Subject: Spherical LED display drone for indoor shows

Hello,

We are a start-up that stages light shows in halls. We need a drone that carries a spherical LED display: the audience should see a ball of moving pictures in the air from every side. Show crews must have the first units in their hands this season. They will repair them on the road with hand tools, and we expect to change details as we learn. We need five a year.

The picture ball should be at least 700 mm across, with 120 columns round it, 120 rows in its height and 20 pictures a second. The whole machine may be 1 m wide, 1.1 m high and 6 kg ready to fly. It carries nothing but its display.

It must fly for 5 minutes on one of our six-cell, 22.2 V lithium packs, at a mean draw of 950 W or less, with full thrust of at least 1.5 times its weight. Crews must be able to change the pack without dismantling anything. Our picture software runs on a Raspberry Pi 3, which has to be on board (85 x 56 mm, four M2.5 holes at 58 x 49 mm).

It flies in dry, still indoor air, inside a net. Moving parts must be guarded. It should fly on after brushing a flat wall at 0.3 m/s, and take a landing at 0.7 m/s while leaning 5 degrees. One switch on the pilot's transmitter must cut the power to everything that turns.

The maker is a small metalworking shop. It does not work carbon laminate, and it will not build moulds for five units a year.

Regards,
The show team

---

**What the numbers ask for**

At the 6 kg limit the weight is 59 N, so 1.5 times that is 88 N: 22 N from each of four lift motors. Five minutes at 950 W is 79 Wh. A 22.2 V, 5 Ah pack holds 111 Wh, so a flight uses 71% of it. The landing brings 6 x 0.7² / 2 = 1.5 J, and the brush against a wall about 0.3 J.

**Painting the ball instead of filling it**

A fixed shell of 120 LED tapes, each 12 mm wide and 26 g, weighs 3.1 kg, over half the allowance. At a radius of 396 mm it also covers 58% of the equator, and the tapes touch well before the poles, so the propellers cannot breathe.

A few arcs that spin paint the same picture. Eight arcs at 180 rpm give 8 x 3 = 24 pictures a second and cover 4% of the equator. Four arcs would need 300 rpm for 20 pictures, against 150 rpm for eight, and so four times the centrifugal load on each rib. I take eight, each a 1 m tape of 144 LEDs on a rolled aluminium channel, 12 x 4 x 0.8 mm.

**Three units on one axis**

The aircraft sits in the middle, the arcs turn round it, and a guard cage stands outside. The cage and the aircraft must be joined through both poles of the rotor.

At the top, a fixed 12 mm mast passes through the rotor's bearing. At the bottom, a fixed column would carry landings directly, but it needs a slip ring with a large bore. I use a hollow turning shaft with a 22 mm capsule slip ring above it. The price is that the aircraft stands on the shaft through bearings. Two 6802 bearings, with 44 mm between their centres, hold it in the decks. The shaft's foot has a double-row 3002, because it must resist tipping as well as weight.

**Propellers at two heights**

The ribs' inner faces lie at 392 mm radius. Four propellers in one plane, with 10 mm between their tips and the same reach, could be only about 306 mm across. I put the front and rear motors 37 mm higher, on risers, so that 330 mm discs can overlap. The motors stand at 212 mm radius. The tips reach 377 mm, about 11 mm from the ribs at the height of the upper pair.

The frame is one flat cross of 4 mm plate with arms 50 mm wide. Full thrust bends an arm by 22 N x 125 mm = 2.75 N m where its blend ends, which is 21 MPa. Stiffness decides the thickness: the motor tilts 0.5 degrees, and with 2 mm plate it would tilt over 4.

**Turning the arcs, but not the aircraft**

The rotor needs 0.3 N m at speed and 0.2 N m more during a five-second run-up. A 0.11 N m gearmotor through 18:72 teeth gives 0.44 N m, so the run-up slightly exceeds its rating for those seconds. Its 900 rpm becomes 225 rpm, enough for 180. The motor's pilot and the bearing's recess are bored in one set-up, which fixes the 36 mm gear centres without adjustment.

The reaction would turn the aircraft. If the lift motors cancelled the 0.5 N m of the run-up, at about 0.025 N m of drag per newton of thrust, each motor of one pair would pull 10 N more than each of the other, and would keep only about 3 N for steering. Two 127 mm propellers under the front and rear arms, 348 mm apart, do it with 0.5 / 0.348 = 1.44 N each.

**Power and data across the turning joint**

The tapes take 60 W. At 5 V that is 12 A, which would fill all twelve 2 A ways of the slip ring. I send battery voltage instead: three ways out and three back carry 3.4 A. One clock, four data lines and their return take the other six. Four 5 A converters sit on a round board on the lower hub.

An optical fork reads 34 holes in the gear wheel. In quadrature that is 136 counts a turn, one for each picture column.

**A cage of one strut length**

A triangulated sphere would be stiffer, but at this size it needs 120 struts of two lengths, about 31 m of tube in the view and the airflow. A truncated icosahedron needs 90 equal struts, 15 m in all, and only three struts meet at each node. I accept a softer cage.

With 177.5 mm edges it measures 880 mm across the node centres. The struts' inner faces clear the LEDs by 30 mm. The plane through a hexagon's corners lies 402 mm from the centre, 4 mm outside the LEDs and their bands, or 3 mm at speed, when the ribs bulge; the node bodies hold a flat wall a few millimetres further off.

Five legs reach a circle of about 540 mm, and rubber bumpers under the lower nodes take the hard part of a landing.

**What a metal shop can make five times a year**

Struts are bought pultruded carbon tube, 4 x 2 mm, only cut to length. Plates are laser-cut 6061, with bearing recesses milled afterwards. The frame is routed from plate, nodes are milled, and housings, shaft and journal are turned. Legs and motor brackets are bent, gears hobbed, and the two antenna holders printed in PA12. No piece needs a mould. Aluminium plates are heavier than carbon laminate would be, and whether the mass limit allows it is to be weighed.

Motors, propellers, controllers, battery, slip ring and radio are bought.

**Leads and stopping**

The pack feeds a distribution board under the frame through an XT90 plug and an 80 A fuse. From the plug to the controllers, supply leads are twisted with their returns, to spare the compass. The receiver's lead runs down the mast. The transmitter's kill switch stops the lift motors and drops an arming line; gates on the driver board above the Raspberry Pi then cut the display and side motors.

**Putting it together and opening it again**

Each half of the cage is bonded on a jig. The core is built from the shaft upward, stood on the base plate and screwed on from below. The upper half is lowered over it and held by ten M2 nuts at the waist and four screws at the mast, so crews can unplug the receiver and lift this half off with hand tools. The pack, 52 x 58 x 148 mm, passes through a cage opening and between two arcs, and is strapped to its shelf.

**Check against the brief**

- Ball: met, 796 mm over the LEDs. Picture: met, 136 columns, 144 rows, 24 a second. The tapes end 13° from the top pole and 22° from the bottom one, so both caps stay dark; the show team must say whether viewers below need longer tapes.
- Width: met, about 888 mm over the nodes. Height: met, 975 mm to the higher antenna tip.
- Mass: to be weighed. The target is 5.25 kg, but parts, screws and leads add up to about 5.7 kg, which leaves 0.3 kg for the kill switch's power switch and for errors in the estimate.
- Thrust: to be tested. On paper it is 88 N / 56 N = 1.6 for seconds at a time, less what the overlap of the propellers costs. I estimate 109 A at full thrust, which the 90 A plug and the 80 A fuse take only in bursts. With the switch it may weigh 6 kg, which needs all 88 N and leaves nothing for the overlap's loss: a lighter frame or stronger lift motors must come first.
- Five minutes at 950 W from 22.2 V: the pack's energy suffices. I estimate 43 A in hover, and 43 x 22.2 = 955 W is just over, so less mass or more efficient propellers are needed before the draw is tested.
- Pack change: met, through a hexagon 300 mm open and a gap of about 270 mm between arcs. Raspberry Pi 3: met, on its own hole pattern.
- Kill switch: missed as worded. It commands every motor off, which is to be tested, but the battery stays connected to the controllers. A switch fit for 109 A must cut the distribution board's supply on the kill signal, with the flight controller and receiver fed from ahead of it; it adds mass. The rotor has no brake and coasts to rest.
- Guarding: missed for hands. The hexagons are about 300 mm open and the arcs turn 30 mm inside the struts, so people must stay outside the net. With 88 N against 1.5 x 56 = 84 N, there is no thrust to spare for netting on the cage. The closed net is therefore the only guard so far. The need stays open until the show team answers whether it accepts that; if not, the cage needs netting and the aircraft more thrust. A yellow label on the top plate reads "Fly in a closed net only. Hands off until the kill switch is set and the arcs are at rest." The crew's instructions say: keep an arm's length off the net; arm only from outside, with the net closed; go in only with the kill switch set and the arcs at rest, and leave it set until everyone is out; unplug the pack before any work inside the cage. Against walls the cage keeps off a light touch only. A bump at walking pace, 1.4 m/s, brings nearly 6 J; I estimate that the cage springs back from about 3 J, so the arcs can be hit.
- Brush at 0.3 m/s: to be tested. The mast's top may lean 13 mm, which moves the ribs about half as far towards the propellers. Whether 0.3 J dents the cage past the few millimetres between wall and arcs must be worked out first; if so, it needs longer struts.
- Landing: to be tested. I estimate up to 26 N m on the lower bearing, 1.8 times inside its static limit. A 10 cm drop at 10 degrees would use nearly all the strength of that bearing, the base plate and the lowest struts, and may set a leg.
- Repair with hand tools: met only in part. Arcs, motors, propellers and boards are screwed or plugged in. The struts are bonded into blind sockets, so a broken one means a new half of the cage, and two of the shaft's three bearings and the one at the mast's top need a press. Question for the show team: would spare cage halves, and a spare drive and upper hub with their bearings fitted, do?
- Five a year without moulds or laminate work: met.
- First units this season: not shown; the shop's hours and the bought parts' delivery times must be asked for.

**To be done next**

The model that follows has none of these changes yet.

1. Settle the guarding, the caps and the spares with the show team; a no to the spares would change the cage's joints, the drive and the upper hub's bearing, so release waits for the answers. Ask for the shop's hours and the delivery times.
2. Work out how far the brush dents the cage. Draw the switch, the changes for thrust and draw, and longer struts if the cage needs them; they hold up release.
3. Then check mass, thrust and draw with the switch fitted, and test the kill switch, the brush and the landing, also before release.

design.py (build123d, millimetres) builds the pieces and their assembly, and ends with product, the parts list, where each made piece names the folder of its shop programs. Its other words: bodies: what moves as one, the first standing still; joins: how the copies of a body hold; joints: a tree, each at 0 in the pose drawn; couples: gears, screws, belts and cables; cables: drawn only; order: each copy with the way it comes from, and how far; show: about six seconds of the product at work; yearly: how many are made in a year; spec: the ratings, loads, sizes and flows of such a product; drives: what moves each axis; balances: it walks, flies, swims or balances. Part 1 of 3:

FILE: design.py
"""Spherical LED display drone: a quadcopter inside a spinning rotor of eight LED arcs, inside a guard cage."""

from itertools import combinations
from math import acos, asin, atan, atan2, cos, degrees, pi, radians, sin, sqrt, tan

from build123d import *


# ---- Stock and screws: each screw has a locknut, or threadlocker in its metal thread
PLATE, THICK_PLATE, BEND_R = 2, 3, 3
M3, M3_CLEAR = 3, 3.4
M25, M25_CLEAR = 2.5, 2.8
M2, M2_CLEAR = 2, 2.2
M4 = 4
M3_SINK = 6.8  # for ISO 10642
PIN_D, PIN_L, PIN_WALL, PIN_SLIT = 3, 20, 0.6, 0.3  # spring pin to ISO 8752, as fitted; it is 3.3 to 3.5 across when free
WASHER_D, WASHER_T = 7, 0.5
M3_TAP_DRILL, TAP_RUN_OUT = 2.5, 2.5
LEAD_IN = 0.4
BOARD = 1.6
PAD = 3

# ---- Cage: a truncated icosahedron that stands on a pentagon
EDGE = 177.5
CAGE_TURN = -115.5
CAGE_R = EDGE * sqrt(58 + 18 * sqrt(5)) / 4
POLE_R = EDGE / (2 * sin(radians(36)))
POLE_H = sqrt(CAGE_R**2 - POLE_R**2)
STRUT_D, STRUT_BORE, STRUT_GAP = 4, 2, 5
STRUT_L = EDGE - 2 * STRUT_GAP
SOCKET_D = STRUT_D + 0.1  # blind: the strut bottoms STRUT_GAP from the node's centre, which sets the edge
WAIST_STUD, WAIST_STUD_OUT, WAIST_SEAT, WAIST_SEAT_D = 30, 13, 5, 5.5  # ten studs and nuts join the cage's halves
WAIST_RELIEF, WAIST_RELIEF_D = WAIST_SEAT + 0.4, 7  # room for a nut driver round each nut
SLEEVE_D, SLEEVE_END = 6, 17
SOCKET_DEPTH = SLEEVE_END - STRUT_GAP
JIG_TRAVEL = 2 * SOCKET_DEPTH * CAGE_R / EDGE  # with the nodes so far outward, each strut is clear of both its sockets
NODE_ARM, NODE_CROTCH, NODE_SHOULDER = 7, 6, 7.5
NODE_TOP, NODE_UNDER = 3.8, 5
NODE_DIP = degrees(asin(EDGE / (2 * CAGE_R)))
NODE_SPREAD = degrees(acos((cos(radians(120)) - sin(radians(NODE_DIP)) ** 2) / cos(radians(NODE_DIP)) ** 2))
NODE_ARMS = (0, NODE_SPREAD, -NODE_SPREAD)
LUG_T, LUG_L, LUG_W, LUG_ROUND = 6, 22, 10.5, 3.5
LUG_SPREAD = 126
LUG_SCREWS = [(-15, 10), (-15, -10)]
POLE_DIP = degrees(atan(2)) / 2
POLE_SHOULDER, POLE_BOSS, POLE_BOSS_BACK = 5.5, 6.5, 2
POLE_SLEEVE_D = 6.8  # a tilted landing bends the cage most here
SPOKE_W, SPOKE_TIP, SPOKE_SHORT, SPOKE_CROTCH = 34, 18, 5, 25
BASE_Z, BASE_T = 28, 4
BASE_TOP = BASE_Z + BASE_T
CENTRE_Z = BASE_Z - LUG_T / 2 + POLE_H
TOP_Z = CENTRE_Z + POLE_H - LUG_T / 2 - PLATE

# ---- Legs
LEG_ROOT_W, LEG_TIP_W, LEG_RAIL = 34, 10, 9
LEG_BACK, LEG_KNEE, LEG_DROP, LEG_BEND_R, LEG_NOTCH = 22, 6, 9, 12, 8
LEG_WINDOWS = [(12, 38), (44, 70), (76, 92)]
LEG_Z = BASE_Z - LUG_T - BASE_T
LEG_L = (LEG_Z - LEG_BEND_R * (1 - cos(radians(LEG_DROP)))) / sin(radians(LEG_DROP))
BUMPER_D = 20  # under the pole nodes: they take a hard landing off the legs, and damp the sway on the floor

# ---- Bearings: a pair of 6802 between the decks, a double-row 3802 at the upper pole, and a double-row 3002 on the base plate
BEARING_BORE, BEARING_D, BEARING_W, POLE_BEARING_W = 15, 24, 5, 7
SEAT_D = BEARING_BORE + 0.01  # m5; the outer rings slide into H7 bores, between lip and plate
RECESS = 1  # each outer ring stands proud of its housing, and is its pilot in the plate
HOUSING_D, HOUSING_LIP, HOUSING_LIP_T = 38, 21, 2
HOUSING_BOLTS, HOUSING_SCREWS = 15.5, 3
BASE_BEARING_D, BASE_BEARING_W = 32, 13  # it holds the aircraft upright in a tilted landing
BASE_HOUSING_D, BASE_HOUSING_LIP, BASE_HOUSING_BOLTS, BASE_HOUSING_THREAD = 46, 28, 19.5, 7
HOUSING_H, POLE_HOUSING_H, BASE_HOUSING_H = (width - RECESS + HOUSING_LIP_T for width in (BEARING_W, POLE_BEARING_W, BASE_BEARING_W))
CLIP_GROOVE_D, CLIP_GROOVE_W, CLIP_END = 14.3, 1.1, 3  # groove to DIN 471
CLIP_T, CLIP_WALL = 1, 1.4  # a spiral ring, since a circlip's lugs would rub in the lip

# ---- Display rotor
ARCS, ARC_TURN = 8, -115.5
RIB_R, RIB_W, RIB_DEPTH, RIB_WALL = 396, 12, 4, 0.8  # a channel with the tape on its back, at RIB_R; it bulges 1 mm at 180 rpm
RIB_POLE, RIB_STRAIGHT, RIB_KNEE, RIB_END = 13, 4, 24, 57
RIB_SCREWS = (63, 75)
RIB_MID = RIB_R - RIB_DEPTH / 2
RIB_SLOT_W, RIB_SLOT_DEPTH, RIB_SLOT_ROUND = RIB_W + 0.15, 1, 2  # slots in the hubs space the arcs
RIB_TAB = (RIB_MID - RIB_KNEE) * sin(radians(RIB_POLE)) - RIB_STRAIGHT * cos(radians(RIB_POLE))
RIB_H = (RIB_MID - RIB_KNEE) * cos(radians(RIB_POLE)) + RIB_STRAIGHT * sin(radians(RIB_POLE)) + RIB_KNEE
TAPE_L, TAPE_T, LEDS, LED_W, LED_H = 1000, 0.4, 144, 5, 1.6
TAPE_R = RIB_R
TAPE_SPAN = degrees(TAPE_L / TAPE_R)
BAND_LEDS, BAND_W, BAND_T = (22, 54, 90, 126), 8, 0.3
RIB_SEAT = RIB_H + RIB_DEPTH / 2
LOWER_HUB_TOP, UPPER_HUB_Z = CENTRE_Z - RIB_SEAT + RIB_SLOT_DEPTH, CENTRE_Z + RIB_SEAT - RIB_SLOT_DEPTH
LOWER_HUB_Z, UPPER_HUB_TOP = LOWER_HUB_TOP - THICK_PLATE, UPPER_HUB_Z + THICK_PLATE
HUB_SPOKE, LOWER_HUB_R, LOWER_HUB_RIM, LOWER_HUB_CORE, UPPER_HUB_R = 16, 105, 9, 34, 82
TRIM_HOLES = 2 * ARCS  # in the rim, for the screws that balance the rotor
TAPE_PLUG_L, TAPE_PLUG_W, TAPE_PLUG_H = 22, 12, 7
HUB_BOARD_R, HUB_BOARD_HOLE, HUB_BOARD_BOLTS, BOARD_SPACER = 58, 36, 52, 10
HUB_BOARD_SLOT = 21  # the board slides off the shaft
HUB_BOARD_Z = LOWER_HUB_TOP + BOARD_SPACER
TAPE_SOCKET_R, TAPE_SOCKET_TURN = 52.5, 180 / ARCS
INLET_R, INLET_PLUG_R, INLET_H = 48, 29, 12  # a lying Micro-Fit socket, whose plug points at the shaft and passes 8 under the encoder
INLET_PEGS = (3.3, 10.7)
CAN_R, CAN_H = 50.5, 20  # the tall capacitors run outside the encoder and the pinion

# ---- Display drive
MOTOR_DECK_Z, DECK_SPACER = 105, 35
MOTOR_DECK_TOP = MOTOR_DECK_Z + THICK_PLATE
DRIVE_DECK_Z = MOTOR_DECK_TOP + 2 * HOUSING_H + DECK_SPACER
DECK_TOP = DRIVE_DECK_Z + THICK_PLATE
MODULE, WHEEL_TEETH, PINION_TEETH, BACKLASH = 0.8, 72, 18, 0.08
GEAR_CENTRES = MODULE * (WHEEL_TEETH + PINION_TEETH) / 2
MOTOR_TURN = -50
WHEEL_Z, WHEEL_W = 89, 6
TRACK_R, TRACK_HOLES, TRACK_D, INDEX_R = 24, 34, 2.2, 20  # 136 quadrature counts a turn and an index
PINION_Z, PINION_W, PINION_L, PINION_HUB, PINION_SCREW = 88.5, 7, 14.5, 12, 11
GEARMOTOR_D, GEARMOTOR_L, GEARMOTOR_BOLTS, GEARMOTOR_BOSS = 32, 43, 13, 10
GEARMOTOR_SHAFT, GEARMOTOR_FLAT = 5, 2
MOTOR_PILOT = GEARMOTOR_BOSS + 0.02  # bored in one set-up with the bearing's recess, so that the mesh needs no setting
ENCODER_R, ENCODER_BOLTS = 35, 7
COLLAR_BORE, COLLAR_D, COLLAR_H, COLLAR_BOLTS = 18, 34, 10, 13
COLLAR_Z = (LOWER_HUB_TOP, WHEEL_Z - COLLAR_H)
SHAFT_D, SHAFT_WAIST, SHAFT_BORE = COLLAR_BORE - 0.03, 20, 8  # both collars stop on the waist
SHAFT_NECK = BEARING_BORE - 0.02  # the drive deck's bearing slides on, and finds its own height
SHAFT_FLAT, SHAFT_FLAT_L = 8.2, M4 + 0.2  # each set screw is captive in its flat
SHAFT_Z = BASE_TOP - RECESS - CLIP_END
SHAFT_TURN = 157.5  # the set screws face a gap between two ribs, and the port the inlet
SHAFT_LOWER = CLIP_END + BASE_BEARING_W
SHAFT_WAIST_FROM, SHAFT_WAIST_TO = COLLAR_Z[0] + COLLAR_H - SHAFT_Z, COLLAR_Z[1] - SHAFT_Z
SHAFT_UPPER = MOTOR_DECK_TOP - RECESS - SHAFT_Z
SHAFT_PORT, SHAFT_PORT_W, SHAFT_PORT_L = (SHAFT_WAIST_FROM + SHAFT_WAIST_TO) / 2, 7, 14
COUPLING_D, COUPLING_L, COUPLING_SEAT, COUPLING_SQUEEZE = 10, 7, 8, 0.1  # a sleeve turns and centres the slip ring
RING_BOLTS, RING_FLANGE, RING_NOSE, RING_GAP = 17.5, 2.5, 7.8, 1.5  # 22 mm capsule slip ring
RING_MOUNT_D, RING_MOUNT_H, RING_MOUNT_THREAD = 8, 20, 6  # its case floats on three rubber mounts
RING_Z = DECK_TOP + RING_MOUNT_H
SHAFT_L = RING_Z - RING_GAP - SHAFT_Z

# ---- Decks and posts
DECK_R, DECK_CORE, DECK_RIM, DECK_SPOKE = 73, 27, 14, 13
POST_D, POST_L, POST_AT, POST_THREAD = 6, 124, 46, 10
POSTS = [(x * POST_AT, y * POST_AT) for x, y in ((1, 1), (-1, 1), (-1, -1), (1, -1))]
SHELF_Z = DECK_TOP + POST_L
SHELF_PORT = (-38, 0)
FINGER_TURN, FINGER_R, FINGER_W = 38, 174, 20
FUSE_X, FUSE_W, FUSE_L, FUSE_H = 54, 18, 48, 14  # MIDI fuse holder on the shelf, 130 from the compass
FUSE_EAR_T, FUSE_BOLTS = 3, 29
FUSE_HOLES = [(FUSE_X, FUSE_BOLTS), (FUSE_X, -FUSE_BOLTS)]
MAIN_LEAD_D, LEAD_TIE_Z = 5, 326
BATTERY_W, BATTERY_L, BATTERY_H = 52, 148, 58
STRAP_AT, STRAP_W, STRAP_T = 28, 20, 1.2
PI_AT = (-124, 55)
PI_L, PI_W, PI_HAT, PI_SPACER, HAT_SPACER = 85, 56, 65, 15, 11  # Raspberry Pi 3 and its HAT outline
PI_HOLES = [(x, y) for x in (3.5, 61.5) for y in (3.5, 52.5)]
PI_BOLTS = [(PI_AT[0] + y, PI_AT[1] - x) for x, y in PI_HOLES]
PI_Z = DECK_TOP + PI_SPACER
HAT_Z = PI_Z + BOARD + HAT_SPACER
HAT_SOCKETS = {"battery": (58, 31), "motor": (58, 14), "slip ring": (33, 42), "encoder": (13, 43), "auxiliary": (51, 44), "arm": (53, 5)}
BANK_D, BANK_L, BANK_TURN = 22, 80, 195
BANK_AT = (-POST_AT + (BANK_D + POST_D) / 2 * cos(radians(BANK_TURN)), -POST_AT + (BANK_D + POST_D) / 2 * sin(radians(BANK_TURN)))

# ---- Aircraft
FRAME_Z, FRAME_T = SHELF_Z + PLATE + POST_L, 4
FRAME_TOP = FRAME_Z + FRAME_T
ARM_W, ARM_R, ARM_BLEND, MOTOR_R = 50, 246, 30, 212
LEAD_HOLE, LEAD_HOLE_X, LEAD_HOLE_Y = 14, 176, 150
GROMMET_BORE, GROMMET_D, GROMMET_LIP = 11, 17, 1
FRAME_PORTS = [(-26, 40), (56, -14)]  # signal leads pass here
LIFT_BOLTS, LIFT_RELIEF, LIFT_D, LIFT_SEAT, PROP_BOLTS = 12.5, 10, 47, 38, 6
RISER_SPACER, RISER_BOLTS, RISER_EDGE = DECK_SPACER, (15, 20), 5.5
RISER_Z = FRAME_TOP + RISER_SPACER
LIFT_PROP_D, LIFT_PITCH, LIFT_HUB_H = 330, 140, 6
LIFT_BLADE = [(7, 13), (18, 16), (35, 26), (58, 32), (85, 29), (115, 23), (145, 15), (160, 9), (LIFT_PROP_D / 2, 4)]
AUX_Y, AUX_Z, AUX_FACE, AUX_SEAT = 174, 385, 20, 18
AUX_HOLES = [(9.5, 0), (-9.5, 0), (0, 8), (0, -8)]  # 16 x 19 motor pattern
AUX_PROP_D, AUX_PITCH, AUX_HUB_H = 127, 76, 7
AUX_BLADE = [(4, 5), (14, 9), (28, 13), (44, 11), (56, 7), (AUX_PROP_D / 2, 3)]
BRACKET_W, BRACKET_BACK, BRACKET_BELOW, BRACKET_BOLTS = 29, 6, 14, 8
ESC_AT, ESC_L, ESC_W, ESC_H = 110, 45, 25, 11
AUX_ESC_AT, AUX_ESC_L, AUX_ESC_W, AUX_ESC_H = 56, 26, 14, 6
TIE_W, TIE_T = 3.6, 1
PHASE_SOCKET, PHASE_SOCKET_H = 17, 3  # an MR30 socket under each controller
PDB_R, PDB_BOLTS, PDB_HOLE = 38, 32, 12
# The distribution board hangs face down. Its inlet and XT30 outlets, seen from below, keep away from the compass
PDB_INLET, PDB_INLET_PITCH, PDB_INLET_HOLE, XT30_PITCH, XT30_H = (0, -19), 9, 4.4, 5, 20
PDB_OUTLETS = {"right": (21, -8), "rear": (-18, -24), "left": (-22, -12), "front": (-7, 22),
               "rear auxiliary": (18, -25), "front auxiliary": (-21, 21), "power unit": (25, 10), "display": (-24, 9)}
CONTROLLER_L, CONTROLLER_W, CONTROLLER_H, CONTROLLER_BAY = 32, 45, 18, 1.5
SEAM = 0.5
MAST_D, MAST_WALL, MAST_L = 12, 1, 464
MAST_PORT = MAST_D - 2 * MAST_WALL
CLAMP_L, CLAMP_W, CLAMP_H, CLAMP_ROUND, CLAMP_SLIT = 30, 24, 18, 3, 1.5
CLAMP_BOLTS, CLAMP_THREAD, CLAMP_SCREW, CLAMP_PIN = (10, 7.5), 7, (-10, 13.5), 8
JOURNAL_BORE, JOURNAL_FLANGE, JOURNAL_BODY, JOURNAL_SCREW = 12.05, 4, 18, 9
JOURNAL_BOSS, JOURNAL_BOSS_L = 21, 14
JOURNAL_SHOULDER = TOP_Z - UPPER_HUB_Z - RECESS
JOURNAL_L = JOURNAL_SHOULDER + POLE_BEARING_W + CLIP_END
MAST_PINS, MAST_PIN_HOLE = (CLAMP_PIN, TOP_Z - JOURNAL_SCREW - FRAME_TOP), PIN_D + 0.05  # cross pins clock the cage and set its height

# ---- Radio
ANTENNA_TURNS = (CAGE_TURN, CAGE_TURN + 144)
ANTENNA_AIMS = [(-130, 28), (39, 42)]  # bearing and elevation of the blades, whose friction swivels are drawn fixed
ANTENNA_KNUCKLE, ANTENNA_BASE, ANTENNA_L, ANTENNA_H = 108, 26, 178, 8
HOLDER_R = ANTENNA_KNUCKLE - ANTENNA_BASE
HOLDER_WALL, HOLDER_FOOT, HOLDER_W, HOLDER_L, HOLDER_BOLTS = 3, 2.5, 30, 15, (8, 10.5)
RECEIVER_TURN, RECEIVER_R = CAGE_TURN + 72, 60
RECEIVER_L, RECEIVER_W, RECEIVER_H, RECEIVER_STEP = 52, 30, 13, 3
LABEL_TURN, LABEL_R, LABEL_L, LABEL_W, LABEL_T = CAGE_TURN + 216, 85, 60, 28, 0.2  # on a free spoke of the top plate

UP = (Align.CENTER, Align.CENTER, Align.MIN)
DOWN = (Align.CENTER, Align.CENTER, Align.MAX)
FLIP = Rot(180, 0, 0)


def polar(r, turn, z=0):
    return Vector(r * cos(radians(turn)), r * sin(radians(turn)), z)


def ring(r, count, start=0):
    """Points evenly spaced on a circle."""
    return [tuple(polar(r, start + 360 * k / count))[:2] for k in range(count)]


def corners(x, y):
    return [(x, y), (-x, y), (-x, -y), (x, -y)]


def arm_plane(turn, dip, out=0):
    """The plane square to a node's arm, so far out along it."""
    way = polar(cos(radians(dip)), turn, -sin(radians(dip)))
    return Plane(way * out, x_dir=polar(1, turn + 90), z_dir=way)


def within(sketch, low, high):
    """The sketch's corners that lie between two radii."""
    return [v for v in sketch.vertices() if low < Vector(v).length < high]


MOTOR_AT = polar(GEAR_CENTRES, MOTOR_TURN)
DECK_BOLTS = ring(HOUSING_BOLTS, HOUSING_SCREWS, MOTOR_TURN + 60)
RING_HOLES = ring(RING_BOLTS, 3, MOTOR_TURN)
HOUSING_HOLES = ring(HOUSING_BOLTS, HOUSING_SCREWS)
BASE_HOUSING_HOLES = ring(BASE_HOUSING_BOLTS, HOUSING_SCREWS)
COLLAR_HOLES = ring(COLLAR_BOLTS, 4, 45)
JOURNAL_HOLES = ring(HOUSING_BOLTS, 4, 45)
HUB_BOARD_HOLES = ring(HUB_BOARD_BOLTS, 4, 45)
LIFT_HOLES = ring(LIFT_BOLTS, 4)
RIB_HOLES = [p for r in RIB_SCREWS for p in ring(r, ARCS)]
CLAMP_HOLES = [(x, y) for x, y in corners(*CLAMP_BOLTS) if x > 0 or y > 0]  # one jaw is left free


# ======== Cage
def node_outline(reach):
    with BuildSketch() as plan:
        for turn in NODE_ARMS:
            Rectangle(reach, NODE_ARM, rotation=turn, align=(Align.MIN, Align.CENTER))
        fillet(within(plan, 0, NODE_ARM), NODE_CROTCH)
    return plan.sketch


def make_node():
    with BuildPart() as node:
        with BuildSketch(Plane.XY.offset(-NODE_UNDER)):
            add(node_outline(SLEEVE_END))
        extrude(amount=NODE_UNDER + NODE_TOP)
        for turn in NODE_ARMS:
            split(bisect_by=arm_plane(turn, NODE_DIP, NODE_SHOULDER), keep=Keep.BOTTOM)
        for turn in NODE_ARMS:
            with BuildSketch(arm_plane(turn, NODE_DIP, NODE_SHOULDER)):
                Circle(SLEEVE_D / 2)
            extrude(amount=SLEEVE_END - NODE_SHOULDER)
        for turn in NODE_ARMS:
            with BuildSketch(arm_plane(turn, NODE_DIP, STRUT_GAP)):
                Circle(SOCKET_D / 2)
            extrude(amount=SLEEVE_END, mode=Mode.SUBTRACT)
    return node.part


def make_waist_node():
    """A node whose first socket is not bonded: its strut's stud passes the floor, to a nut in the crotch."""
    with BuildPart() as node:
        add(make_node())
        for floor, d in ((WAIST_RELIEF, WAIST_RELIEF_D), (WAIST_SEAT, WAIST_SEAT_D)):
            with BuildSketch(arm_plane(0, NODE_DIP, -floor)), Locations((0, d / 2)):
                SlotCenterToCenter(d, d, rotation=90)
            extrude(amount=-floor, mode=Mode.SUBTRACT)
        with Locations(arm_plane(0, NODE_DIP, -WAIST_SEAT)):
            Cylinder(M2_CLEAR / 2, SLEEVE_END, align=UP, mode=Mode.SUBTRACT)
    return node.part


def pole_node_outline(reach):
    """A V along two edges of the pentagon, and the root of the third arm."""
    along, inward, half = polar(1, LUG_SPREAD), polar(1, LUG_SPREAD + 90), NODE_ARM / 2
    slant = sin(radians(LUG_SPREAD))
    throat = (half + half * cos(radians(LUG_SPREAD))) / slant
    side = [Vector(reach, half), Vector(throat, half), along * LUG_L - inward * half, along * LUG_L + inward * LUG_W]
    notch = Vector(-LUG_W / slant, 0)
    with BuildSketch() as plan:
        Polygon(*side, notch, *[Vector(p.X, -p.Y) for p in reversed(side)], align=None)
        fillet([v for v in plan.vertices() if v.X <= notch.X + 0.1 or 0 < v.X < half], LUG_ROUND)
    return plan.sketch


def make_pole_node():
    with BuildPart() as node:
        with BuildSketch():
            add(pole_node_outline(SLEEVE_END))
        extrude(amount=LUG_T / 2, both=True)
        with BuildSketch(Plane.XY.offset(-POLE_BOSS)):
            with Locations((-POLE_BOSS_BACK, 0)):
                Rectangle(SLEEVE_END, NODE_ARM, align=(Align.MIN, Align.CENTER))
        extrude(amount=POLE_BOSS)
        split(bisect_by=arm_plane(0, POLE_DIP, POLE_SHOULDER), keep=Keep.BOTTOM)
        with BuildSketch(arm_plane(0, POLE_DIP, POLE_SHOULDER)):
            Circle(POLE_SLEEVE_D / 2)
        extrude(amount=SLEEVE_END - POLE_SHOULDER)
        for turn, dip in ((0, POLE_DIP), (LUG_SPREAD, 0), (-LUG_SPREAD, 0)):
            with BuildSketch(arm_plane(turn, dip, STRUT_GAP)):
                Circle(SOCKET_D / 2)
            extrude(amount=LUG_L, mode=Mode.SUBTRACT)
        with Locations(*LUG_SCREWS):
            Hole(M3_CLEAR / 2)
    return node.part


def make_strut():
    with BuildPart() as strut:
        with BuildSketch():
            Circle(STRUT_D / 2)
            Circle(STRUT_BORE / 2, mode=Mode.SUBTRACT)
        extrude(amount=STRUT_L)
    return strut.part


def pole_plate_outline():
    """Five spokes, one to each pole node."""
    tip = POLE_R - SPOKE_SHORT
    shoulder = tip - (SPOKE_W - SPOKE_TIP) / 2 / tan(radians(180 - LUG_SPREAD))
    with BuildSketch() as plan:
        with PolarLocations(0, 5):
            Polygon((0, -SPOKE_W / 2), (shoulder, -SPOKE_W / 2), (tip, -SPOKE_TIP / 2), (tip, SPOKE_TIP / 2), (shoulder, SPOKE_W / 2), (0, SPOKE_W / 2), align=None)
        fillet(within(plan, 0, SPOKE_W), SPOKE_CROTCH)
        fillet(within(plan, POLE_R / 2, POLE_R), 3)
        with PolarLocations(POLE_R, 5), Locations(*LUG_SCREWS):
            Circle(M3_CLEAR / 2, mode=Mode.SUBTRACT)
    return plan.sketch


def make_base_plate():
    with BuildPart() as plate:
        with BuildSketch():
            add(pole_plate_outline())
            Circle(BASE_HOUSING_LIP / 2, mode=Mode.SUBTRACT)
            with Locations(*BASE_HOUSING_HOLES):
                Circle(M3_CLEAR / 2, mode=Mode.SUBTRACT)
        extrude(amount=BASE_T)
        with Locations((0, 0, BASE_T)):
            Hole(BASE_BEARING_D / 2, RECESS)
    return plate.part


def make_top_plate():
    with BuildPart() as plate:
        with BuildSketch():
            add(pole_plate_outline())
            Circle(MAST_D / 2 + 0.2, mode=Mode.SUBTRACT)
            with Locations(Rot(0, 0, -CAGE_TURN)), Locations(*JOURNAL_HOLES):
                Circle(M3_CLEAR / 2, mode=Mode.SUBTRACT)
            for turn in ANTENNA_TURNS:
                with Locations(Rot(0, 0, turn - CAGE_TURN) * Pos(HOLDER_R + HOLDER_BOLTS[0], 0)), GridLocations(0, 2 * HOLDER_BOLTS[1], 1, 2):
                    Circle(M3_CLEAR / 2, mode=Mode.SUBTRACT)
        extrude(amount=PLATE)
    return plate.part


def leg_root():
    """The forked end under a pole node; the knee is at x = 0."""
    with BuildSketch() as plan:
        Rectangle(LEG_BACK + LEG_KNEE, LEG_ROOT_W, align=(Align.MAX, Align.CENTER))
        with Locations((-LEG_BACK - LEG_KNEE, 0)):
            SlotOverall(2 * LEG_NOTCH, LEG_TIP_W, mode=Mode.SUBTRACT)
        fillet(plan.vertices().group_by(Axis.X)[0], 2)
        with Locations(*[(x - LEG_KNEE, y) for x, y in LUG_SCREWS]):
            Circle(M3_CLEAR / 2, mode=Mode.SUBTRACT)
    return plan.sketch


def leg_blade():
    """The tapered part beyond the knee, with its windows."""
    half = lambda x: LEG_ROOT_W / 2 - (LEG_ROOT_W - LEG_TIP_W) / 2 * x / LEG_L
    with BuildSketch() as plan:
        Polygon((0, -half(0)), (LEG_L, -half(LEG_L)), (LEG_L, half(LEG_L)), (0, half(0)), align=None)
        fillet(plan.vertices().group_by(Axis.X)[-1], 4)
        for a, b in LEG_WINDOWS:
            with BuildSketch(mode=Mode.SUBTRACT) as window:
                wide = [half(x) * (1 - 2 * LEG_RAIL / LEG_ROOT_W) for x in (a, b)]
                Polygon((a, -wide[0]), (b, -wide[1]), (b, wide[1]), (a, wide[0]), align=None)
                fillet(window.vertices(), 2)
    return plan.sketch


def make_leg():
    knee = Axis((0, 0, -LEG_BEND_R), (0, 1, 0))
    with BuildPart() as leg:
        extrude(leg_root(), amount=BASE_T)
        revolve(leg.faces().sort_by(Axis.X)[-1], knee, LEG_DROP)
        extrude(leg_blade().rotate(knee, LEG_DROP), amount=BASE_T)
    return leg.part


# ======== Display rotor and its drive
def housing(height, screw_hole):
    with BuildPart() as cup:
        Cylinder(HOUSING_D / 2, height, align=UP)
        Cylinder(BEARING_D / 2, height - HOUSING_LIP_T, align=UP, mode=Mode.SUBTRACT)
        Hole(HOUSING_LIP / 2)
        chamfer(cup.edges().filter_by(GeomType.CIRCLE).group_by(Axis.Z)[0], LEAD_IN)
        with Locations(*HOUSING_HOLES):
            Hole(screw_hole / 2)
    return cup.part


def make_bearing_housing():
    return housing(HOUSING_H, M3_CLEAR)


def make_pole_housing():
    """Tapped, so that it is screwed on from outside the rotor."""
    return housing(POLE_HOUSING_H, M3)


def make_base_housing():
    """Tapped, so that it is screwed on from under the base plate."""
    with BuildPart() as cup:
        Cylinder(BASE_HOUSING_D / 2, BASE_HOUSING_H, align=UP)
        Cylinder(BASE_BEARING_D / 2, BASE_HOUSING_H - HOUSING_LIP_T, align=UP, mode=Mode.SUBTRACT)
        Hole(BASE_HOUSING_LIP / 2)
        chamfer(cup.edges().filter_by(GeomType.CIRCLE).group_by(Axis.Z)[0], LEAD_IN)
        with Locations(*BASE_HOUSING_HOLES):
            Cylinder(M3 / 2, BASE_HOUSING_THREAD, align=UP, mode=Mode.SUBTRACT)
            Cylinder(M3_TAP_DRILL / 2, BASE_HOUSING_THREAD + TAP_RUN_OUT, align=UP, mode=Mode.SUBTRACT)
    return cup.part


def shaft_steps():
    """Diameter, start and end of each step of the drive shaft, from its foot."""
    seat_end = SHAFT_UPPER + BEARING_W
    return [
        (SEAT_D, 0, CLIP_END - CLIP_GROOVE_W),
        (CLIP_GROOVE_D, CLIP_END - CLIP_GROOVE_W, CLIP_END),
        (SEAT_D, CLIP_END, SHAFT_LOWER),
        (SHAFT_D, SHAFT_LOWER, SHAFT_WAIST_FROM),
        (SHAFT_WAIST, SHAFT_WAIST_FROM, SHAFT_WAIST_TO),
        (SHAFT_D, SHAFT_WAIST_TO, SHAFT_UPPER),
        (SEAT_D, SHAFT_UPPER, seat_end),
        (CLIP_GROOVE_D, seat_end, seat_end + CLIP_GROOVE_W),
        (SHAFT_NECK, seat_end + CLIP_GROOVE_W, SHAFT_L),
    ]


def make_drive_shaft():
    with BuildPart() as shaft:
        for d, start, end in shaft_steps():
            with Locations((0, 0, start)):
                Cylinder(d / 2, end - start, align=UP)
        for z in (0, SHAFT_LOWER, SHAFT_UPPER, SHAFT_L):
            rims = shaft.edges().filter_by(GeomType.CIRCLE).filter_by_position(Axis.Z, z - 0.01, z + 0.01)
            chamfer(rims.sort_by(SortBy.RADIUS)[-1], LEAD_IN)
        Hole(SHAFT_BORE / 2)
        with Locations((0, 0, SHAFT_L)):
            CounterSinkHole(COUPLING_D / 2, COUPLING_D / 2 + LEAD_IN, COUPLING_SEAT, 60)
        with Locations((0, 0, SHAFT_L - COUPLING_SEAT)):
            Cone(0, COUPLING_D / 2, COUPLING_D / 2 * tan(radians(20)), align=DOWN, mode=Mode.SUBTRACT)
        with Locations(*[(SHAFT_FLAT, 0, z + COLLAR_H / 2 - SHAFT_Z) for z in COLLAR_Z]):
            Box(SHAFT_D, SHAFT_D, SHAFT_FLAT_L, align=(Align.MIN, Align.CENTER, Align.CENTER), mode=Mode.SUBTRACT)
        with BuildSketch(Plane.YZ):  # the slip ring's leads leave by the port
            with Locations((0, SHAFT_PORT)):
                SlotOverall(SHAFT_PORT_L, SHAFT_PORT_W, rotation=90)
        extrude(amount=SHAFT_D, mode=Mode.SUBTRACT)
    return shaft.part


def make_hub_collar():
    with BuildPart() as collar:
        Cylinder(COLLAR_D / 2, COLLAR_H, align=UP)
        Hole(COLLAR_BORE / 2)
        chamfer(collar.edges().filter_by(GeomType.CIRCLE).group_by(Axis.Z)[-1], LEAD_IN)
        with Locations(*COLLAR_HOLES):
            Hole(M3 / 2)
        with BuildSketch(Plane.YZ), Locations((0, COLLAR_H / 2)):
            Circle(M4 / 2)
        extrude(amount=COLLAR_D, mode=Mode.SUBTRACT)
    return collar.part


def sector_windows(inner, outer, spoke, count):
    """The windows between a core, a rim and spokes."""
    with BuildSketch() as windows:
        Circle(outer)
        Circle(inner, mode=Mode.SUBTRACT)
        with PolarLocations(outer / 2, count):
            Rectangle(outer + spoke, spoke, mode=Mode.SUBTRACT)
        fillet(windows.vertices(), 3)
    return windows.sketch


def rib_slots(reach):
    """The seats of the ribs, open at a hub's rim."""
    with BuildSketch() as slots:
        with PolarLocations(RIB_END - RIB_SLOT_ROUND, ARCS):
            RectangleRounded(reach, RIB_SLOT_W, RIB_SLOT_ROUND, align=(Align.MIN, Align.CENTER))
    return slots.sketch


def make_lower_hub():
    trim = ring(LOWER_HUB_R - LOWER_HUB_RIM / 2, TRIM_HOLES, 180 / TRIM_HOLES)
    with BuildPart() as hub:
        with BuildSketch():
            Circle(LOWER_HUB_R)
            add(sector_windows(LOWER_HUB_CORE, LOWER_HUB_R - LOWER_HUB_RIM, HUB_SPOKE, ARCS), mode=Mode.SUBTRACT)
            Circle(COLLAR_BORE / 2, mode=Mode.SUBTRACT)
            with Locations(*ring(COLLAR_BOLTS, 4, 45 + SHAFT_TURN), *HUB_BOARD_HOLES, *RIB_HOLES, *trim):
                Circle(M3_CLEAR / 2, mode=Mode.SUBTRACT)
        extrude(amount=THICK_PLATE)
        with BuildSketch(Plane.XY.offset(THICK_PLATE)):
            add(rib_slots(LOWER_HUB_R))
        extrude(amount=-RIB_SLOT_DEPTH, mode=Mode.SUBTRACT)
    return hub.part


def make_upper_hub():
    """Drawn with its slots up; they face down on the rotor."""
    with BuildPart() as hub:
        with BuildSketch() as plan:
            with PolarLocations(UPPER_HUB_R / 2, ARCS):
                Rectangle(UPPER_HUB_R, HUB_SPOKE)
            fillet(within(plan, 0, 2 * HUB_SPOKE), 10)
            fillet(within(plan, UPPER_HUB_R, 2 * UPPER_HUB_R), 1.5)
            Circle(HOUSING_LIP / 2, mode=Mode.SUBTRACT)
            with Locations(*HOUSING_HOLES, *RIB_HOLES):
                Circle(M3_CLEAR / 2, mode=Mode.SUBTRACT)
        extrude(amount=THICK_PLATE)
        with BuildSketch(Plane.XY.offset(THICK_PLATE)):
            add(rib_slots(UPPER_HUB_R))
        extrude(amount=-RIB_SLOT_DEPTH, mode=Mode.SUBTRACT)
        with Locations((0, 0, THICK_PLATE)):
            Hole(BEARING_D / 2, RECESS)
    return hub.part


def rib_section():
    """The channel's corners: across it, and outward from its middle."""
    half = [(RIB_W / 2, RIB_DEPTH / 2), (RIB_W / 2, -RIB_DEPTH / 2), (RIB_W / 2 - RIB_WALL, -RIB_DEPTH / 2), (RIB_W / 2 - RIB_WALL, RIB_DEPTH / 2 - RIB_WALL)]
    return [(-across, out) for across, out in half] + half[::-1]


def make_rib():
    """A rolled channel from pole to pole round the origin, with a level tab at each end."""
    arc_end = ring(RIB_MID, 1, 90 - RIB_POLE)[0]
    knee = tuple(Vector(arc_end) + polar(RIB_STRAIGHT, 180 - RIB_POLE))[:2]
    lower = lambda p: (p[0], -p[1])
    with BuildPart() as rib:
        with BuildLine(Plane.XZ) as path:
            Line((RIB_END, RIB_H), (RIB_TAB, RIB_H))
            RadiusArc((RIB_TAB, RIB_H), knee, RIB_KNEE)
            Line(knee, arc_end)
            ThreePointArc(arc_end, (RIB_MID, 0), lower(arc_end))
            Line(lower(arc_end), lower(knee))
            RadiusArc(lower(knee), (RIB_TAB, -RIB_H), RIB_KNEE)
            Line((RIB_TAB, -RIB_H), (RIB_END, -RIB_H))
        with BuildSketch(Plane.YZ.offset(RIB_END)), Locations((0, RIB_H)):
            Polygon(*rib_section(), align=None)
        sweep(path=path.wire())
        with Locations(*[(r, 0) for r in RIB_SCREWS]):
            Hole(M3_CLEAR / 2)
    return rib.part


def gear_outline(teeth):
    """Involute teeth of 20 degrees, one of them on +x."""
    pitch = MODULE * teeth / 2
    base, tip, root = pitch * cos(radians(20)), pitch + MODULE, pitch - 1.25 * MODULE
    involute = lambda r: sqrt(max(r / base, 1) ** 2 - 1) - acos(min(base / r, 1))
    half = lambda r: degrees((pi * MODULE / 2 - BACKLASH) / (2 * pitch) + involute(pitch) - involute(r))
    start = max(base, root)
    radii = [start + (tip - start) * k / 4 for k in range(5)]
    with BuildSketch() as gear:
        with BuildLine():
            for k in range(teeth):
                at, step = 360 * k / teeth, 360 / teeth
                for side in (-1, 1):
                    Spline(*[polar(r, at + side * half(r)) for r in radii])
                    if root < base:
                        Line(polar(root, at + side * half(base)), polar(base, at + side * half(base)))
                ThreePointArc(polar(tip, at - half(tip)), polar(tip, at), polar(tip, at + half(tip)))
                ThreePointArc(polar(root, at + half(start)), polar(root, at + step / 2), polar(root, at + step - half(start)))
        make_face()
    return gear.sketch


def make_gear_wheel():
    with BuildPart() as wheel:
        extrude(gear_outline(WHEEL_TEETH), amount=WHEEL_W, dir=(0, 0, 1))
        Hole(COLLAR_BORE / 2)
        with Locations(*COLLAR_HOLES):
            Hole(M3_CLEAR / 2)
        with Locations(*ring(TRACK_R, TRACK_HOLES), (INDEX_R, 0)):
            Hole(TRACK_D / 2)
    return wheel.part


def make_pinion():
    with BuildPart() as pinion:
        extrude(gear_outline(PINION_TEETH), amount=PINION_W, dir=(0, 0, 1))
        Cylinder(PINION_HUB / 2, PINION_L, align=UP)
        Hole(GEARMOTOR_SHAFT / 2)
        with BuildSketch(Plane.YZ), Locations((0, PINION_SCREW)):
            Circle(M3 / 2)
        extrude(amount=PINION_HUB, mode=Mode.SUBTRACT)
    return pinion.part


def make_motor_deck():
    """Carries the bearing that locates the shaft, the gearmotor on +x and the encoder on -x."""
    core, nose, reach, tail = 24, 22, 50, 26
    with BuildPart() as deck:
        with BuildSketch() as plan:
            Circle(core)
            with Locations((reach / 2, 0)):
                SlotCenterToCenter(reach, 2 * nose)
            with Locations((-ENCODER_R / 2, 0)):
                RectangleRounded(ENCODER_R + 12, tail, 4)
            fillet([v for v in within(plan, core - 0.1, core + 0.1) if abs(v.Y) > 1], 6)
            Circle(HOUSING_LIP / 2, mode=Mode.SUBTRACT)
            with Locations(*ring(HOUSING_BOLTS, HOUSING_SCREWS, 60), (-ENCODER_R, ENCODER_BOLTS), (-ENCODER_R, -ENCODER_BOLTS)):
                Circle(M3_CLEAR / 2, mode=Mode.SUBTRACT)
            with Locations((GEAR_CENTRES, 0)):
                Circle(MOTOR_PILOT / 2, mode=Mode.SUBTRACT)
                with GridLocations(0, 2 * GEARMOTOR_BOLTS, 1, 2):
                    Circle(M3_CLEAR / 2, mode=Mode.SUBTRACT)
        extrude(amount=THICK_PLATE)
        with Locations((0, 0, THICK_PLATE)):
            Hole(BEARING_D / 2, RECESS)
    return deck.part


def make_drive_deck():
    (x0, y1), (x1, y0) = PI_BOLTS[0], PI_BOLTS[-1]
    wing, ear = Vector(x0 + x1, y0 + y1) / 2, BANK_D / 2 + 2
    with BuildPart() as deck:
        with BuildSketch():
            Circle(DECK_R)
            with Locations(wing + Vector(6, 0)):
                RectangleRounded(x1 - x0 + 24, y1 - y0 + 12, 6)
            with Locations(BANK_AT):
                Circle(ear)
                Circle(LEAD_HOLE / 2, mode=Mode.SUBTRACT)
            with Locations(wing):
                RectangleRounded(x1 - x0 - 12, y1 - y0 - 12, 6, mode=Mode.SUBTRACT)
            add(sector_windows(DECK_CORE, DECK_R - DECK_RIM, DECK_SPOKE, 8), mode=Mode.SUBTRACT)
            Circle(HOUSING_LIP / 2, mode=Mode.SUBTRACT)
            with Locations(*POSTS, *DECK_BOLTS, *RING_HOLES):
                Circle(M3_CLEAR / 2, mode=Mode.SUBTRACT)
            with Locations(*PI_BOLTS):
                Circle(M25_CLEAR / 2, mode=Mode.SUBTRACT)
        extrude(amount=THICK_PLATE)
        with Locations(*[Pos(x, y) * FLIP for x, y in RING_HOLES]):
            CounterSinkHole(M3_CLEAR / 2, M3_SINK / 2, counter_sink_angle=90)
        with Locations(FLIP):
            Hole(BEARING_D / 2, RECESS)
    return deck.part


def make_hub_board():
    with BuildPart() as board:
        Cylinder(HUB_BOARD_R, BOARD, align=UP)
        Hole(HUB_BOARD_HOLE / 2)
        Box(HUB_BOARD_R, HUB_BOARD_SLOT, BOARD, align=(Align.MIN, Align.CENTER, Align.MIN), mode=Mode.SUBTRACT)
        with Locations(*HUB_BOARD_HOLES):
            Hole(3.2 / 2)
        with Locations((INLET_PEGS[0] - INLET_R, 0)), GridLocations(0, INLET_PEGS[1], 1, 2):
            Hole(3 / 2)
    return board.part


def make_driver_board():
    with BuildPart() as board:
        with BuildSketch():
            RectangleRounded(PI_HAT, PI_W, 3, align=Align.MIN)
            with Locations(*PI_HOLES):
                Circle(2.7 / 2, mode=Mode.SUBTRACT)
        extrude(amount=BOARD)
    return board.part


# ======== Aircraft
def make_post():
    with BuildPart() as post:
        Cylinder(POST_D / 2, POST_L, align=UP)
        chamfer(post.edges().filter_by(GeomType.CIRCLE), LEAD_IN)
        with Locations(Pos(0, 0, 0), Pos(0, 0, POST_L) * FLIP):
            Cylinder(M3 / 2, POST_THREAD, align=UP, mode=Mode.SUBTRACT)
            Cylinder(M3_TAP_DRILL / 2, POST_THREAD + TAP_RUN_OUT, align=UP, mode=Mode.SUBTRACT)
    return post.part


def make_battery_shelf():
    with BuildPart() as shelf:
        with BuildSketch() as plan:
            Circle(DECK_R)
            SlotOverall(2 * FINGER_R, FINGER_W, rotation=FINGER_TURN)
            fillet([v for v in within(plan, DECK_R - 0.1, DECK_R + 0.1) if abs(v.Y) > 1], 10)
            with Locations(*corners(BATTERY_W / 2 + STRAP_T / 2 + 0.5, STRAP_AT)):
                SlotOverall(STRAP_W + 2, 4, rotation=90, mode=Mode.SUBTRACT)
            with Locations((52, 0), (0, 0), (0, 54), (0, -54)):
                Circle(11, mode=Mode.SUBTRACT)
            with Locations(SHELF_PORT):
                Circle(LEAD_HOLE / 2, mode=Mode.SUBTRACT)
            with Locations(*POSTS, *FUSE_HOLES):
                Circle(M3_CLEAR / 2, mode=Mode.SUBTRACT)
        extrude(amount=PLATE)
    return shelf.part


def frame_screw_holes():
    sides = [(s * MOTOR_R + x, y) for s in (1, -1) for x, y in LIFT_HOLES]
    risers = [(x, s * MOTOR_R + y) for s in (1, -1) for x, y in corners(*RISER_BOLTS)]
    brackets = [(0, s * AUX_Y + y) for s in (1, -1) for y in (BRACKET_BOLTS, -BRACKET_BOLTS)]
    return sides + risers + brackets + POSTS + CLAMP_HOLES + ring(PDB_BOLTS, 4)


def frame_ports():
    """Centre and diameter of the holes for leads and motor shafts."""
    leads = ring(LEAD_HOLE_X, 2) + ring(LEAD_HOLE_Y, 2, 90) + FRAME_PORTS
    return [(p, LEAD_HOLE) for p in leads] + [(p, LIFT_RELIEF) for p in ring(MOTOR_R, 2)] + [((0, 0), MAST_PORT)]


def make_frame():
    with BuildPart() as frame:
        with BuildSketch() as plan:
            Circle(DECK_R)
            SlotOverall(2 * ARM_R, ARM_W)
            SlotOverall(2 * ARM_R, ARM_W, rotation=90)
            fillet(within(plan, DECK_R - 0.1, DECK_R + 0.1), ARM_BLEND)
            with Locations(*frame_screw_holes()):
                Circle(M3_CLEAR / 2, mode=Mode.SUBTRACT)
            for at, d in frame_ports():
                with Locations(at):
                    Circle(d / 2, mode=Mode.SUBTRACT)
        extrude(amount=FRAME_T)
    return frame.part


def make_motor_riser():
    with BuildPart() as riser:
        with BuildSketch():
            RectangleRounded(2 * (RISER_BOLTS[0] + RISER_EDGE) + 4, 2 * (RISER_BOLTS[1] + RISER_EDGE), RISER_EDGE)
            Circle(LIFT_RELIEF / 2, mode=Mode.SUBTRACT)
            with Locations(*LIFT_HOLES, *corners(*RISER_BOLTS)):
                Circle(M3_CLEAR / 2, mode=Mode.SUBTRACT)
        extrude(amount=PLATE)
    return riser.part


def bracket_foot():
    """The leg that lies under the arm; the bend starts at x = 0."""
    bend = AUX_FACE - PLATE - BEND_R
    with BuildSketch() as plan:
        Rectangle(bend + BRACKET_BACK, BRACKET_W, align=(Align.MAX, Align.CENTER))
        fillet(plan.vertices().group_by(Axis.X)[0], 4)
        with Locations((-bend, BRACKET_BOLTS), (-bend, -BRACKET_BOLTS)):
            Circle(M3_CLEAR / 2, mode=Mode.SUBTRACT)
    return plan.sketch


def bracket_face():
    """The leg that carries the motor, laid flat beyond the bend."""
    axis = FRAME_Z - PLATE - BEND_R - AUX_Z
    with BuildSketch() as plan:
        Rectangle(axis + BRACKET_BELOW, BRACKET_W, align=(Align.MIN, Align.CENTER))
        fillet(plan.vertices().group_by(Axis.X)[-1], 10)
        with Locations((axis, 0)):
            Circle(3.5, mode=Mode.SUBTRACT)
            with Locations(*[(z, y) for y, z in AUX_HOLES]):
                Circle(M3_CLEAR / 2, mode=Mode.SUBTRACT)
    return plan.sketch


def make_aux_bracket():
    knee = Axis((0, 0, -BEND_R), (0, 1, 0))
    with BuildPart() as bracket:
        extrude(bracket_foot(), amount=PLATE)
        revolve(bracket.faces().sort_by(Axis.X)[-1], knee, 90)
        extrude(bracket_face().rotate(knee, 90), amount=PLATE)
    return bracket.part


def make_mast():
    with BuildPart() as mast:
        Cylinder(MAST_D / 2, MAST_L, align=UP)
        Hole(MAST_PORT / 2)
        with BuildSketch(Plane.XZ), Locations(*[(0, z) for z in MAST_PINS]):
            Circle(MAST_PIN_HOLE / 2)
        extrude(amount=MAST_D, both=True, mode=Mode.SUBTRACT)
    return mast.part


def make_mast_clamp():
    with BuildPart() as clamp:
        with BuildSketch():
            RectangleRounded(CLAMP_L, CLAMP_W, CLAMP_ROUND)
            Circle(MAST_D / 2, mode=Mode.SUBTRACT)
            Rectangle(CLAMP_L, CLAMP_SLIT, align=(Align.MAX, Align.CENTER), mode=Mode.SUBTRACT)
        extrude(amount=CLAMP_H)
        with Locations(*CLAMP_HOLES):
            Cylinder(M3 / 2, CLAMP_THREAD, align=UP, mode=Mode.SUBTRACT)
            Cylinder(M3_TAP_DRILL / 2, CLAMP_THREAD + TAP_RUN_OUT, align=UP, mode=Mode.SUBTRACT)
        for d, way in ((M3_CLEAR, 1), (M3, -1)):
            with BuildSketch(Plane.XZ), Locations(CLAMP_SCREW):
                Circle(d / 2)
            extrude(amount=way * CLAMP_W, mode=Mode.SUBTRACT)
        with BuildSketch(Plane.XZ), Locations((0, CLAMP_PIN)):
            Circle(PIN_D / 2)
        extrude(amount=CLAMP_W, both=True, mode=Mode.SUBTRACT)
    return clamp.part


def make_mast_journal():
    """A cross pin holds it on the mast's top, and two set screws take up the play; its flange, at z = 0, takes the top plate."""
    groove = JOURNAL_SHOULDER + POLE_BEARING_W
    with BuildPart() as journal:
        Cylinder(HOUSING_D / 2, JOURNAL_FLANGE, align=UP)
        Cylinder(JOURNAL_BOSS / 2, JOURNAL_BOSS_L, align=UP)
        Cylinder(JOURNAL_BODY / 2, JOURNAL_SHOULDER, align=UP)
        Cylinder(SEAT_D / 2, JOURNAL_L, align=UP)
        chamfer(journal.edges().sort_by(Axis.Z)[-1], LEAD_IN)
        with BuildSketch(Plane.XY.offset(groove)):
            Circle(BEARING_BORE)
            Circle(CLIP_GROOVE_D / 2, mode=Mode.SUBTRACT)
        extrude(amount=CLIP_GROOVE_W, mode=Mode.SUBTRACT)
        Hole(JOURNAL_BORE / 2)
        with Locations(*JOURNAL_HOLES):
            Hole(M3 / 2)
        for plane, d in ((Plane.YZ, M3), (Plane.XZ, PIN_D)):
            with BuildSketch(plane), Locations((0, JOURNAL_SCREW)):
                Circle(d / 2)
            extrude(amount=JOURNAL_BODY, both=True, mode=Mode.SUBTRACT)
    return journal.part


def make_distribution_board():
    with BuildPart() as board:
        Cylinder(PDB_R, BOARD, align=UP)
        Hole(PDB_HOLE / 2)
        with PolarLocations(PDB_BOLTS, 4):
            Hole(3.2 / 2)
        with Locations(PDB_INLET), GridLocations(PDB_INLET_PITCH, 0, 2, 1):
            Hole(PDB_INLET_HOLE / 2)
    return board.part


def make_antenna_holder():
    """A foot and a wall for the antenna's bulkhead; the wall's outer face is x = 0."""
    with BuildPart() as holder:
        with BuildSketch(), Locations(((HOLDER_L - HOLDER_WALL) / 2, 0)):
            RectangleRounded(HOLDER_L + HOLDER_WALL, HOLDER_W, 3)
        extrude(amount=HOLDER_FOOT)
        with BuildSketch(Plane.YZ):
            Rectangle(2 * ANTENNA_H - 2, ANTENNA_H, align=(Align.CENTER, Align.MIN))
            with Locations((0, ANTENNA_H)):
                Circle(ANTENNA_H - 1)
                Circle(6.5 / 2, mode=Mode.SUBTRACT)
        extrude(amount=-HOLDER_WALL)
        with Locations((HOLDER_BOLTS[0], 0)), GridLocations(0, 2 * HOLDER_BOLTS[1], 1, 2):
            Hole(M3_CLEAR / 2)
    return holder.part


def make_battery_pad():
    with BuildPart() as pad:
        with BuildSketch():
            RectangleRounded(BATTERY_W - 4, BATTERY_L - 24, 6)
        extrude(amount=PAD)
    return pad.part


def make_damping_pad():
    with BuildPart() as pad:
        with BuildSketch():
            RectangleRounded(22, 22, 3)
        extrude(amount=PAD)
    return pad.part


# ======== Bought: motors and propellers
def make_lift_motor_base():
    with BuildPart() as base:
        Cylinder(21, 6, align=UP)
        chamfer(base.edges().sort_by(Axis.Z)[0], 1.5)
        Cylinder(7, 24, align=UP)
        Hole(2.05)
        with Locations(*LIFT_HOLES):
            Hole(M3 / 2)
    return base.part


def make_lift_motor_winding():
    with BuildPart() as winding:
        with BuildSketch(Plane.XY.offset(9)):
            Circle(11)
            with PolarLocations(15, 12):
                RectangleRounded(10.4, 5.4, 1.5)
            Circle(7, mode=Mode.SUBTRACT)
        extrude(amount=15)
    return winding.part

def make_lift_motor_bell():
    """The steel ring with its magnets."""
    with BuildPart() as bell:
        with BuildSketch(Plane.XY.offset(7.5)):
            Circle(LIFT_D / 2)
            Circle(LIFT_D / 2 - 1.2, mode=Mode.SUBTRACT)
            with PolarLocations(LIFT_D / 2 - 1.8, 14):
                Rectangle(1.9, 7)
        extrude(amount=17.5)
        with Locations((0, 0, 10)):
            Torus(LIFT_D / 2, SEAM, mode=Mode.SUBTRACT)
    return bell.part


def make_lift_motor_cap():
    """The spoked end of the bell, with the shaft."""
    r = LIFT_D / 2
    with BuildPart() as cap:
        with BuildSketch(Plane.XZ):
            Polygon((0, 1), (2, 1), (2, 24), (5, 24), (5, 27), (10, 28), (r - 2.5, 25), (r, 25), (r, 26.5), (9, 31), (0, 31), align=None)
        revolve(axis=Axis.Z)
        with BuildSketch(Plane.XY.offset(24.5)), PolarLocations(0, 8):
            Polygon((11, -2.2), (19.5, -5.6), (19.5, 5.6), (11, 2.2), align=None)
        extrude(amount=7, mode=Mode.SUBTRACT)
    return cap.part


def make_prop_adapter():
    with BuildPart() as adapter:
        with Locations((0, 0, 31)):
            Cylinder(9, LIFT_SEAT - 31, align=UP)
            Cylinder(2, LIFT_SEAT - 31 + 4, align=UP)
            with Locations(*ring(PROP_BOLTS, 2)):
                Hole(M3 / 2)
    return adapter.part


def blade(rows, pitch, hand, height):
    """One blade along +x through rows of radius and chord; hand 1 lifts when it turns anticlockwise."""
    with BuildPart() as shape:
        for k, (r, chord) in enumerate(rows):
            twist = min(degrees(atan(pitch / (2 * pi * r))), 10 * k, 20)
            with BuildSketch(Plane.YZ.offset(r)), Locations((0, height)):
                Ellipse(chord / 2, 1.8 if k == 0 else max(0.045 * chord, 0.4) + (k == 1) * 0.6, rotation=hand * twist)
        loft()
    return shape.part


def make_lift_propeller(hand):
    with BuildPart() as prop:
        Cylinder(10.5, LIFT_HUB_H, align=UP)
        with PolarLocations(0, 2):
            add(blade(LIFT_BLADE, LIFT_PITCH, hand, LIFT_HUB_H - 2.2))
        Hole(2.05)
        with Locations(*ring(PROP_BOLTS, 2)):
            Hole(3.1 / 2)
    return prop.part


def make_aux_motor_base():
    with BuildPart() as base:
        Cylinder(13, 4.5, align=UP)
        Cylinder(11, 14, align=UP)
        Hole(1.55)
        with Locations(*AUX_HOLES):
            Cylinder(M3 / 2, 5, align=UP, mode=Mode.SUBTRACT)
    return base.part


def make_aux_motor_bell():
    with BuildPart() as bell:
        with BuildSketch(Plane.XZ):
            Polygon((0, 1), (1.5, 1), (1.5, 14), (4, 14), (4, 15), (11.5, 15), (11.5, 5.5), (14, 5.5), (14, 16), (6, AUX_SEAT), (2.5, AUX_SEAT), (2.5, 33), (0, 33), align=None)
        revolve(axis=Axis.Z)
        with Locations((0, 0, 14.5)), PolarLocations(8.8, 6):
            Cylinder(2.2, 4, align=UP, mode=Mode.SUBTRACT)
    return bell.part


def make_aux_propeller():
    with BuildPart() as prop:
        Cylinder(6.5, AUX_HUB_H, align=UP)
        with PolarLocations(0, 2):
            add(blade(AUX_BLADE, AUX_PITCH, 1, AUX_HUB_H / 2))
        Hole(2.55)
    return prop.part


def make_gearmotor_case():
    with BuildPart() as case:
        Cylinder(GEARMOTOR_D / 2, 14, align=UP)
        Cylinder(GEARMOTOR_D / 2 - 0.6, GEARMOTOR_L, align=UP)
        fillet(case.edges().sort_by(Axis.Z)[-1], 1.5)
        Cylinder(GEARMOTOR_BOSS / 2, 1.8, align=DOWN)
        Cylinder(GEARMOTOR_SHAFT / 2 + 0.03, 16, mode=Mode.SUBTRACT)
        with GridLocations(0, 2 * GEARMOTOR_BOLTS, 1, 2):
            Cylinder(M3 / 2, 6, align=UP, mode=Mode.SUBTRACT)
    return case.part


def make_gearmotor_shaft():
    with BuildPart() as shaft:
        with Locations((0, 0, 8)):
            Cylinder(GEARMOTOR_SHAFT / 2, 26, align=DOWN)
        with Locations((GEARMOTOR_FLAT, 0, -3)):
            Box(2, 6, 16, align=(Align.MIN, Align.CENTER, Align.MAX), mode=Mode.SUBTRACT)
    return shaft.part


# ======== Bought: display and electronics
def led_turn(k):
    """The elevation of LED k on its arc, counted from the top."""
    return 90 - RIB_POLE - TAPE_SPAN * (k + 0.5) / LEDS


def make_led_tape():
    with BuildPart() as tape:
        with BuildSketch(Plane(polar(0, 0), x_dir=(sin(radians(RIB_POLE)), 0, cos(radians(RIB_POLE))), z_dir=(cos(radians(RIB_POLE)), 0, -sin(radians(RIB_POLE))))):
            with Locations((TAPE_R + TAPE_T / 2, 0)):
                Rectangle(TAPE_T, RIB_W)
        revolve(axis=Axis.Y, revolution_arc=TAPE_SPAN)
        with Locations(*[Rot(0, -led_turn(k), 0) * Pos(TAPE_R + TAPE_T / 2, 0, 0) for k in range(LEDS)]):
            Box(LED_H + TAPE_T / 2, LED_W, LED_W, align=(Align.MIN, Align.CENTER, Align.CENTER))
    return tape.part


def make_tape_band():
    """Clear tape wound round rib and LED tape."""
    top, inner = TAPE_R + TAPE_T, RIB_R - RIB_DEPTH
    with BuildPart() as band:
        with BuildSketch():
            inside = Polygon((inner, -RIB_W / 2), (top, -RIB_W / 2), (top + LED_H + 0.01, -LED_W / 2), (top + LED_H + 0.01, LED_W / 2), (top, RIB_W / 2), (inner, RIB_W / 2), align=None)
            offset(amount=BAND_T, kind=Kind.INTERSECTION)
            add(inside, mode=Mode.SUBTRACT)
        revolve(axis=Axis.Y, revolution_arc=degrees(BAND_W / TAPE_R))
    return band.part


def make_slip_ring_case():
    with BuildPart() as case:
        Cylinder(22, RING_FLANGE, align=UP)
        Cylinder(11, 31, align=UP)
        chamfer(case.edges().sort_by(Axis.Z)[-1], 1)
        Cylinder(RING_NOSE / 2 + 0.05, 20, align=UP, mode=Mode.SUBTRACT)
        with Locations(*ring(RING_BOLTS, 3)):
            Hole(M3_CLEAR / 2)
    return case.part


def make_slip_ring_rotor():
    with BuildPart() as rotor:
        with Locations((0, 0, 20)):
            Cylinder(RING_NOSE / 2, 29, align=DOWN)
    return rotor.part


def make_ring_mount():
    with BuildPart() as mount:
        Cylinder(RING_MOUNT_D / 2, RING_MOUNT_H, align=UP)
        with Locations(Pos(0, 0, 0), Pos(0, 0, RING_MOUNT_H) * FLIP):
            Cylinder(M3 / 2, RING_MOUNT_THREAD, align=UP, mode=Mode.SUBTRACT)
    return mount.part


def make_coupling_sleeve():
    """Stretched over the slip ring's nose, and squeezed by a fifth in the shaft."""
    with BuildPart() as sleeve:
        Cylinder(COUPLING_D / 2 + COUPLING_SQUEEZE, COUPLING_L, align=DOWN)
        Hole(RING_NOSE / 2 - COUPLING_SQUEEZE)
    return sleeve.part


def make_encoder():
    """A fork round the wheel's rim, which lies toward -x; the foot's face is z = 0."""
    middle = WHEEL_Z + WHEEL_W / 2 - MOTOR_DECK_Z
    with BuildPart() as fork:
        Box(10, 2 * ENCODER_BOLTS + 7, 6, align=DOWN)
        with Locations((5, 0, middle)):
            Box(21.5, 8, 18, align=(Align.MAX, Align.CENTER, Align.CENTER))
        with Locations((-3, 0, middle)):
            Box(20, 30, 10, align=(Align.MAX, Align.CENTER, Align.CENTER), mode=Mode.SUBTRACT)
        with GridLocations(0, 2 * ENCODER_BOLTS, 1, 2):
            Hole(M3 / 2)
    return fork.part


def make_computer():  # its parts are drawn as blocks
    with BuildPart() as computer:
        with BuildSketch():
            RectangleRounded(PI_L, PI_W, 3, align=Align.MIN)
            with Locations(*PI_HOLES):
                Circle(2.75 / 2, mode=Mode.SUBTRACT)
        extrude(amount=BOARD)
        # Two USB stacks, Ethernet, HDMI, power with its plug, audio, processor, and the header's base
        for x, y, length, width, height in ((78.5, 29, 17, 13, 16), (78.5, 47, 17, 13, 16), (76.5, 10.3, 21, 16, 13.5), (32, 4.5, 15, 12, 6.5),
                                            (10.6, 2, 7.5, 6, 3), (14, -5, 15, 8, 5), (53.5, 5, 7, 14, 6), (27, 31, 14, 14, 1.2), (32.5, 52.5, 51, 5, 2.4)):
            with Locations((x, y, BOARD)):
                Box(length, width, height, align=UP)
    return computer.part


def make_power_bank():
    with BuildPart() as bank:
        Cylinder(BANK_D / 2, BANK_L, align=UP)
        fillet(bank.edges().sort_by(Axis.Z)[-1], 3)
        Box(11, 7, 12, align=DOWN)
    return bank.part


def make_battery():
    """The pack in its shrink sleeve, whose mouth is open at the front."""
    with BuildPart() as pack:
        Box(BATTERY_W, BATTERY_L, BATTERY_H, align=UP)
        fillet(pack.edges(), 5)
        with Locations((0, -BATTERY_L / 2, 0)):
            add(make_battery_end(), mode=Mode.SUBTRACT)
    return pack.part
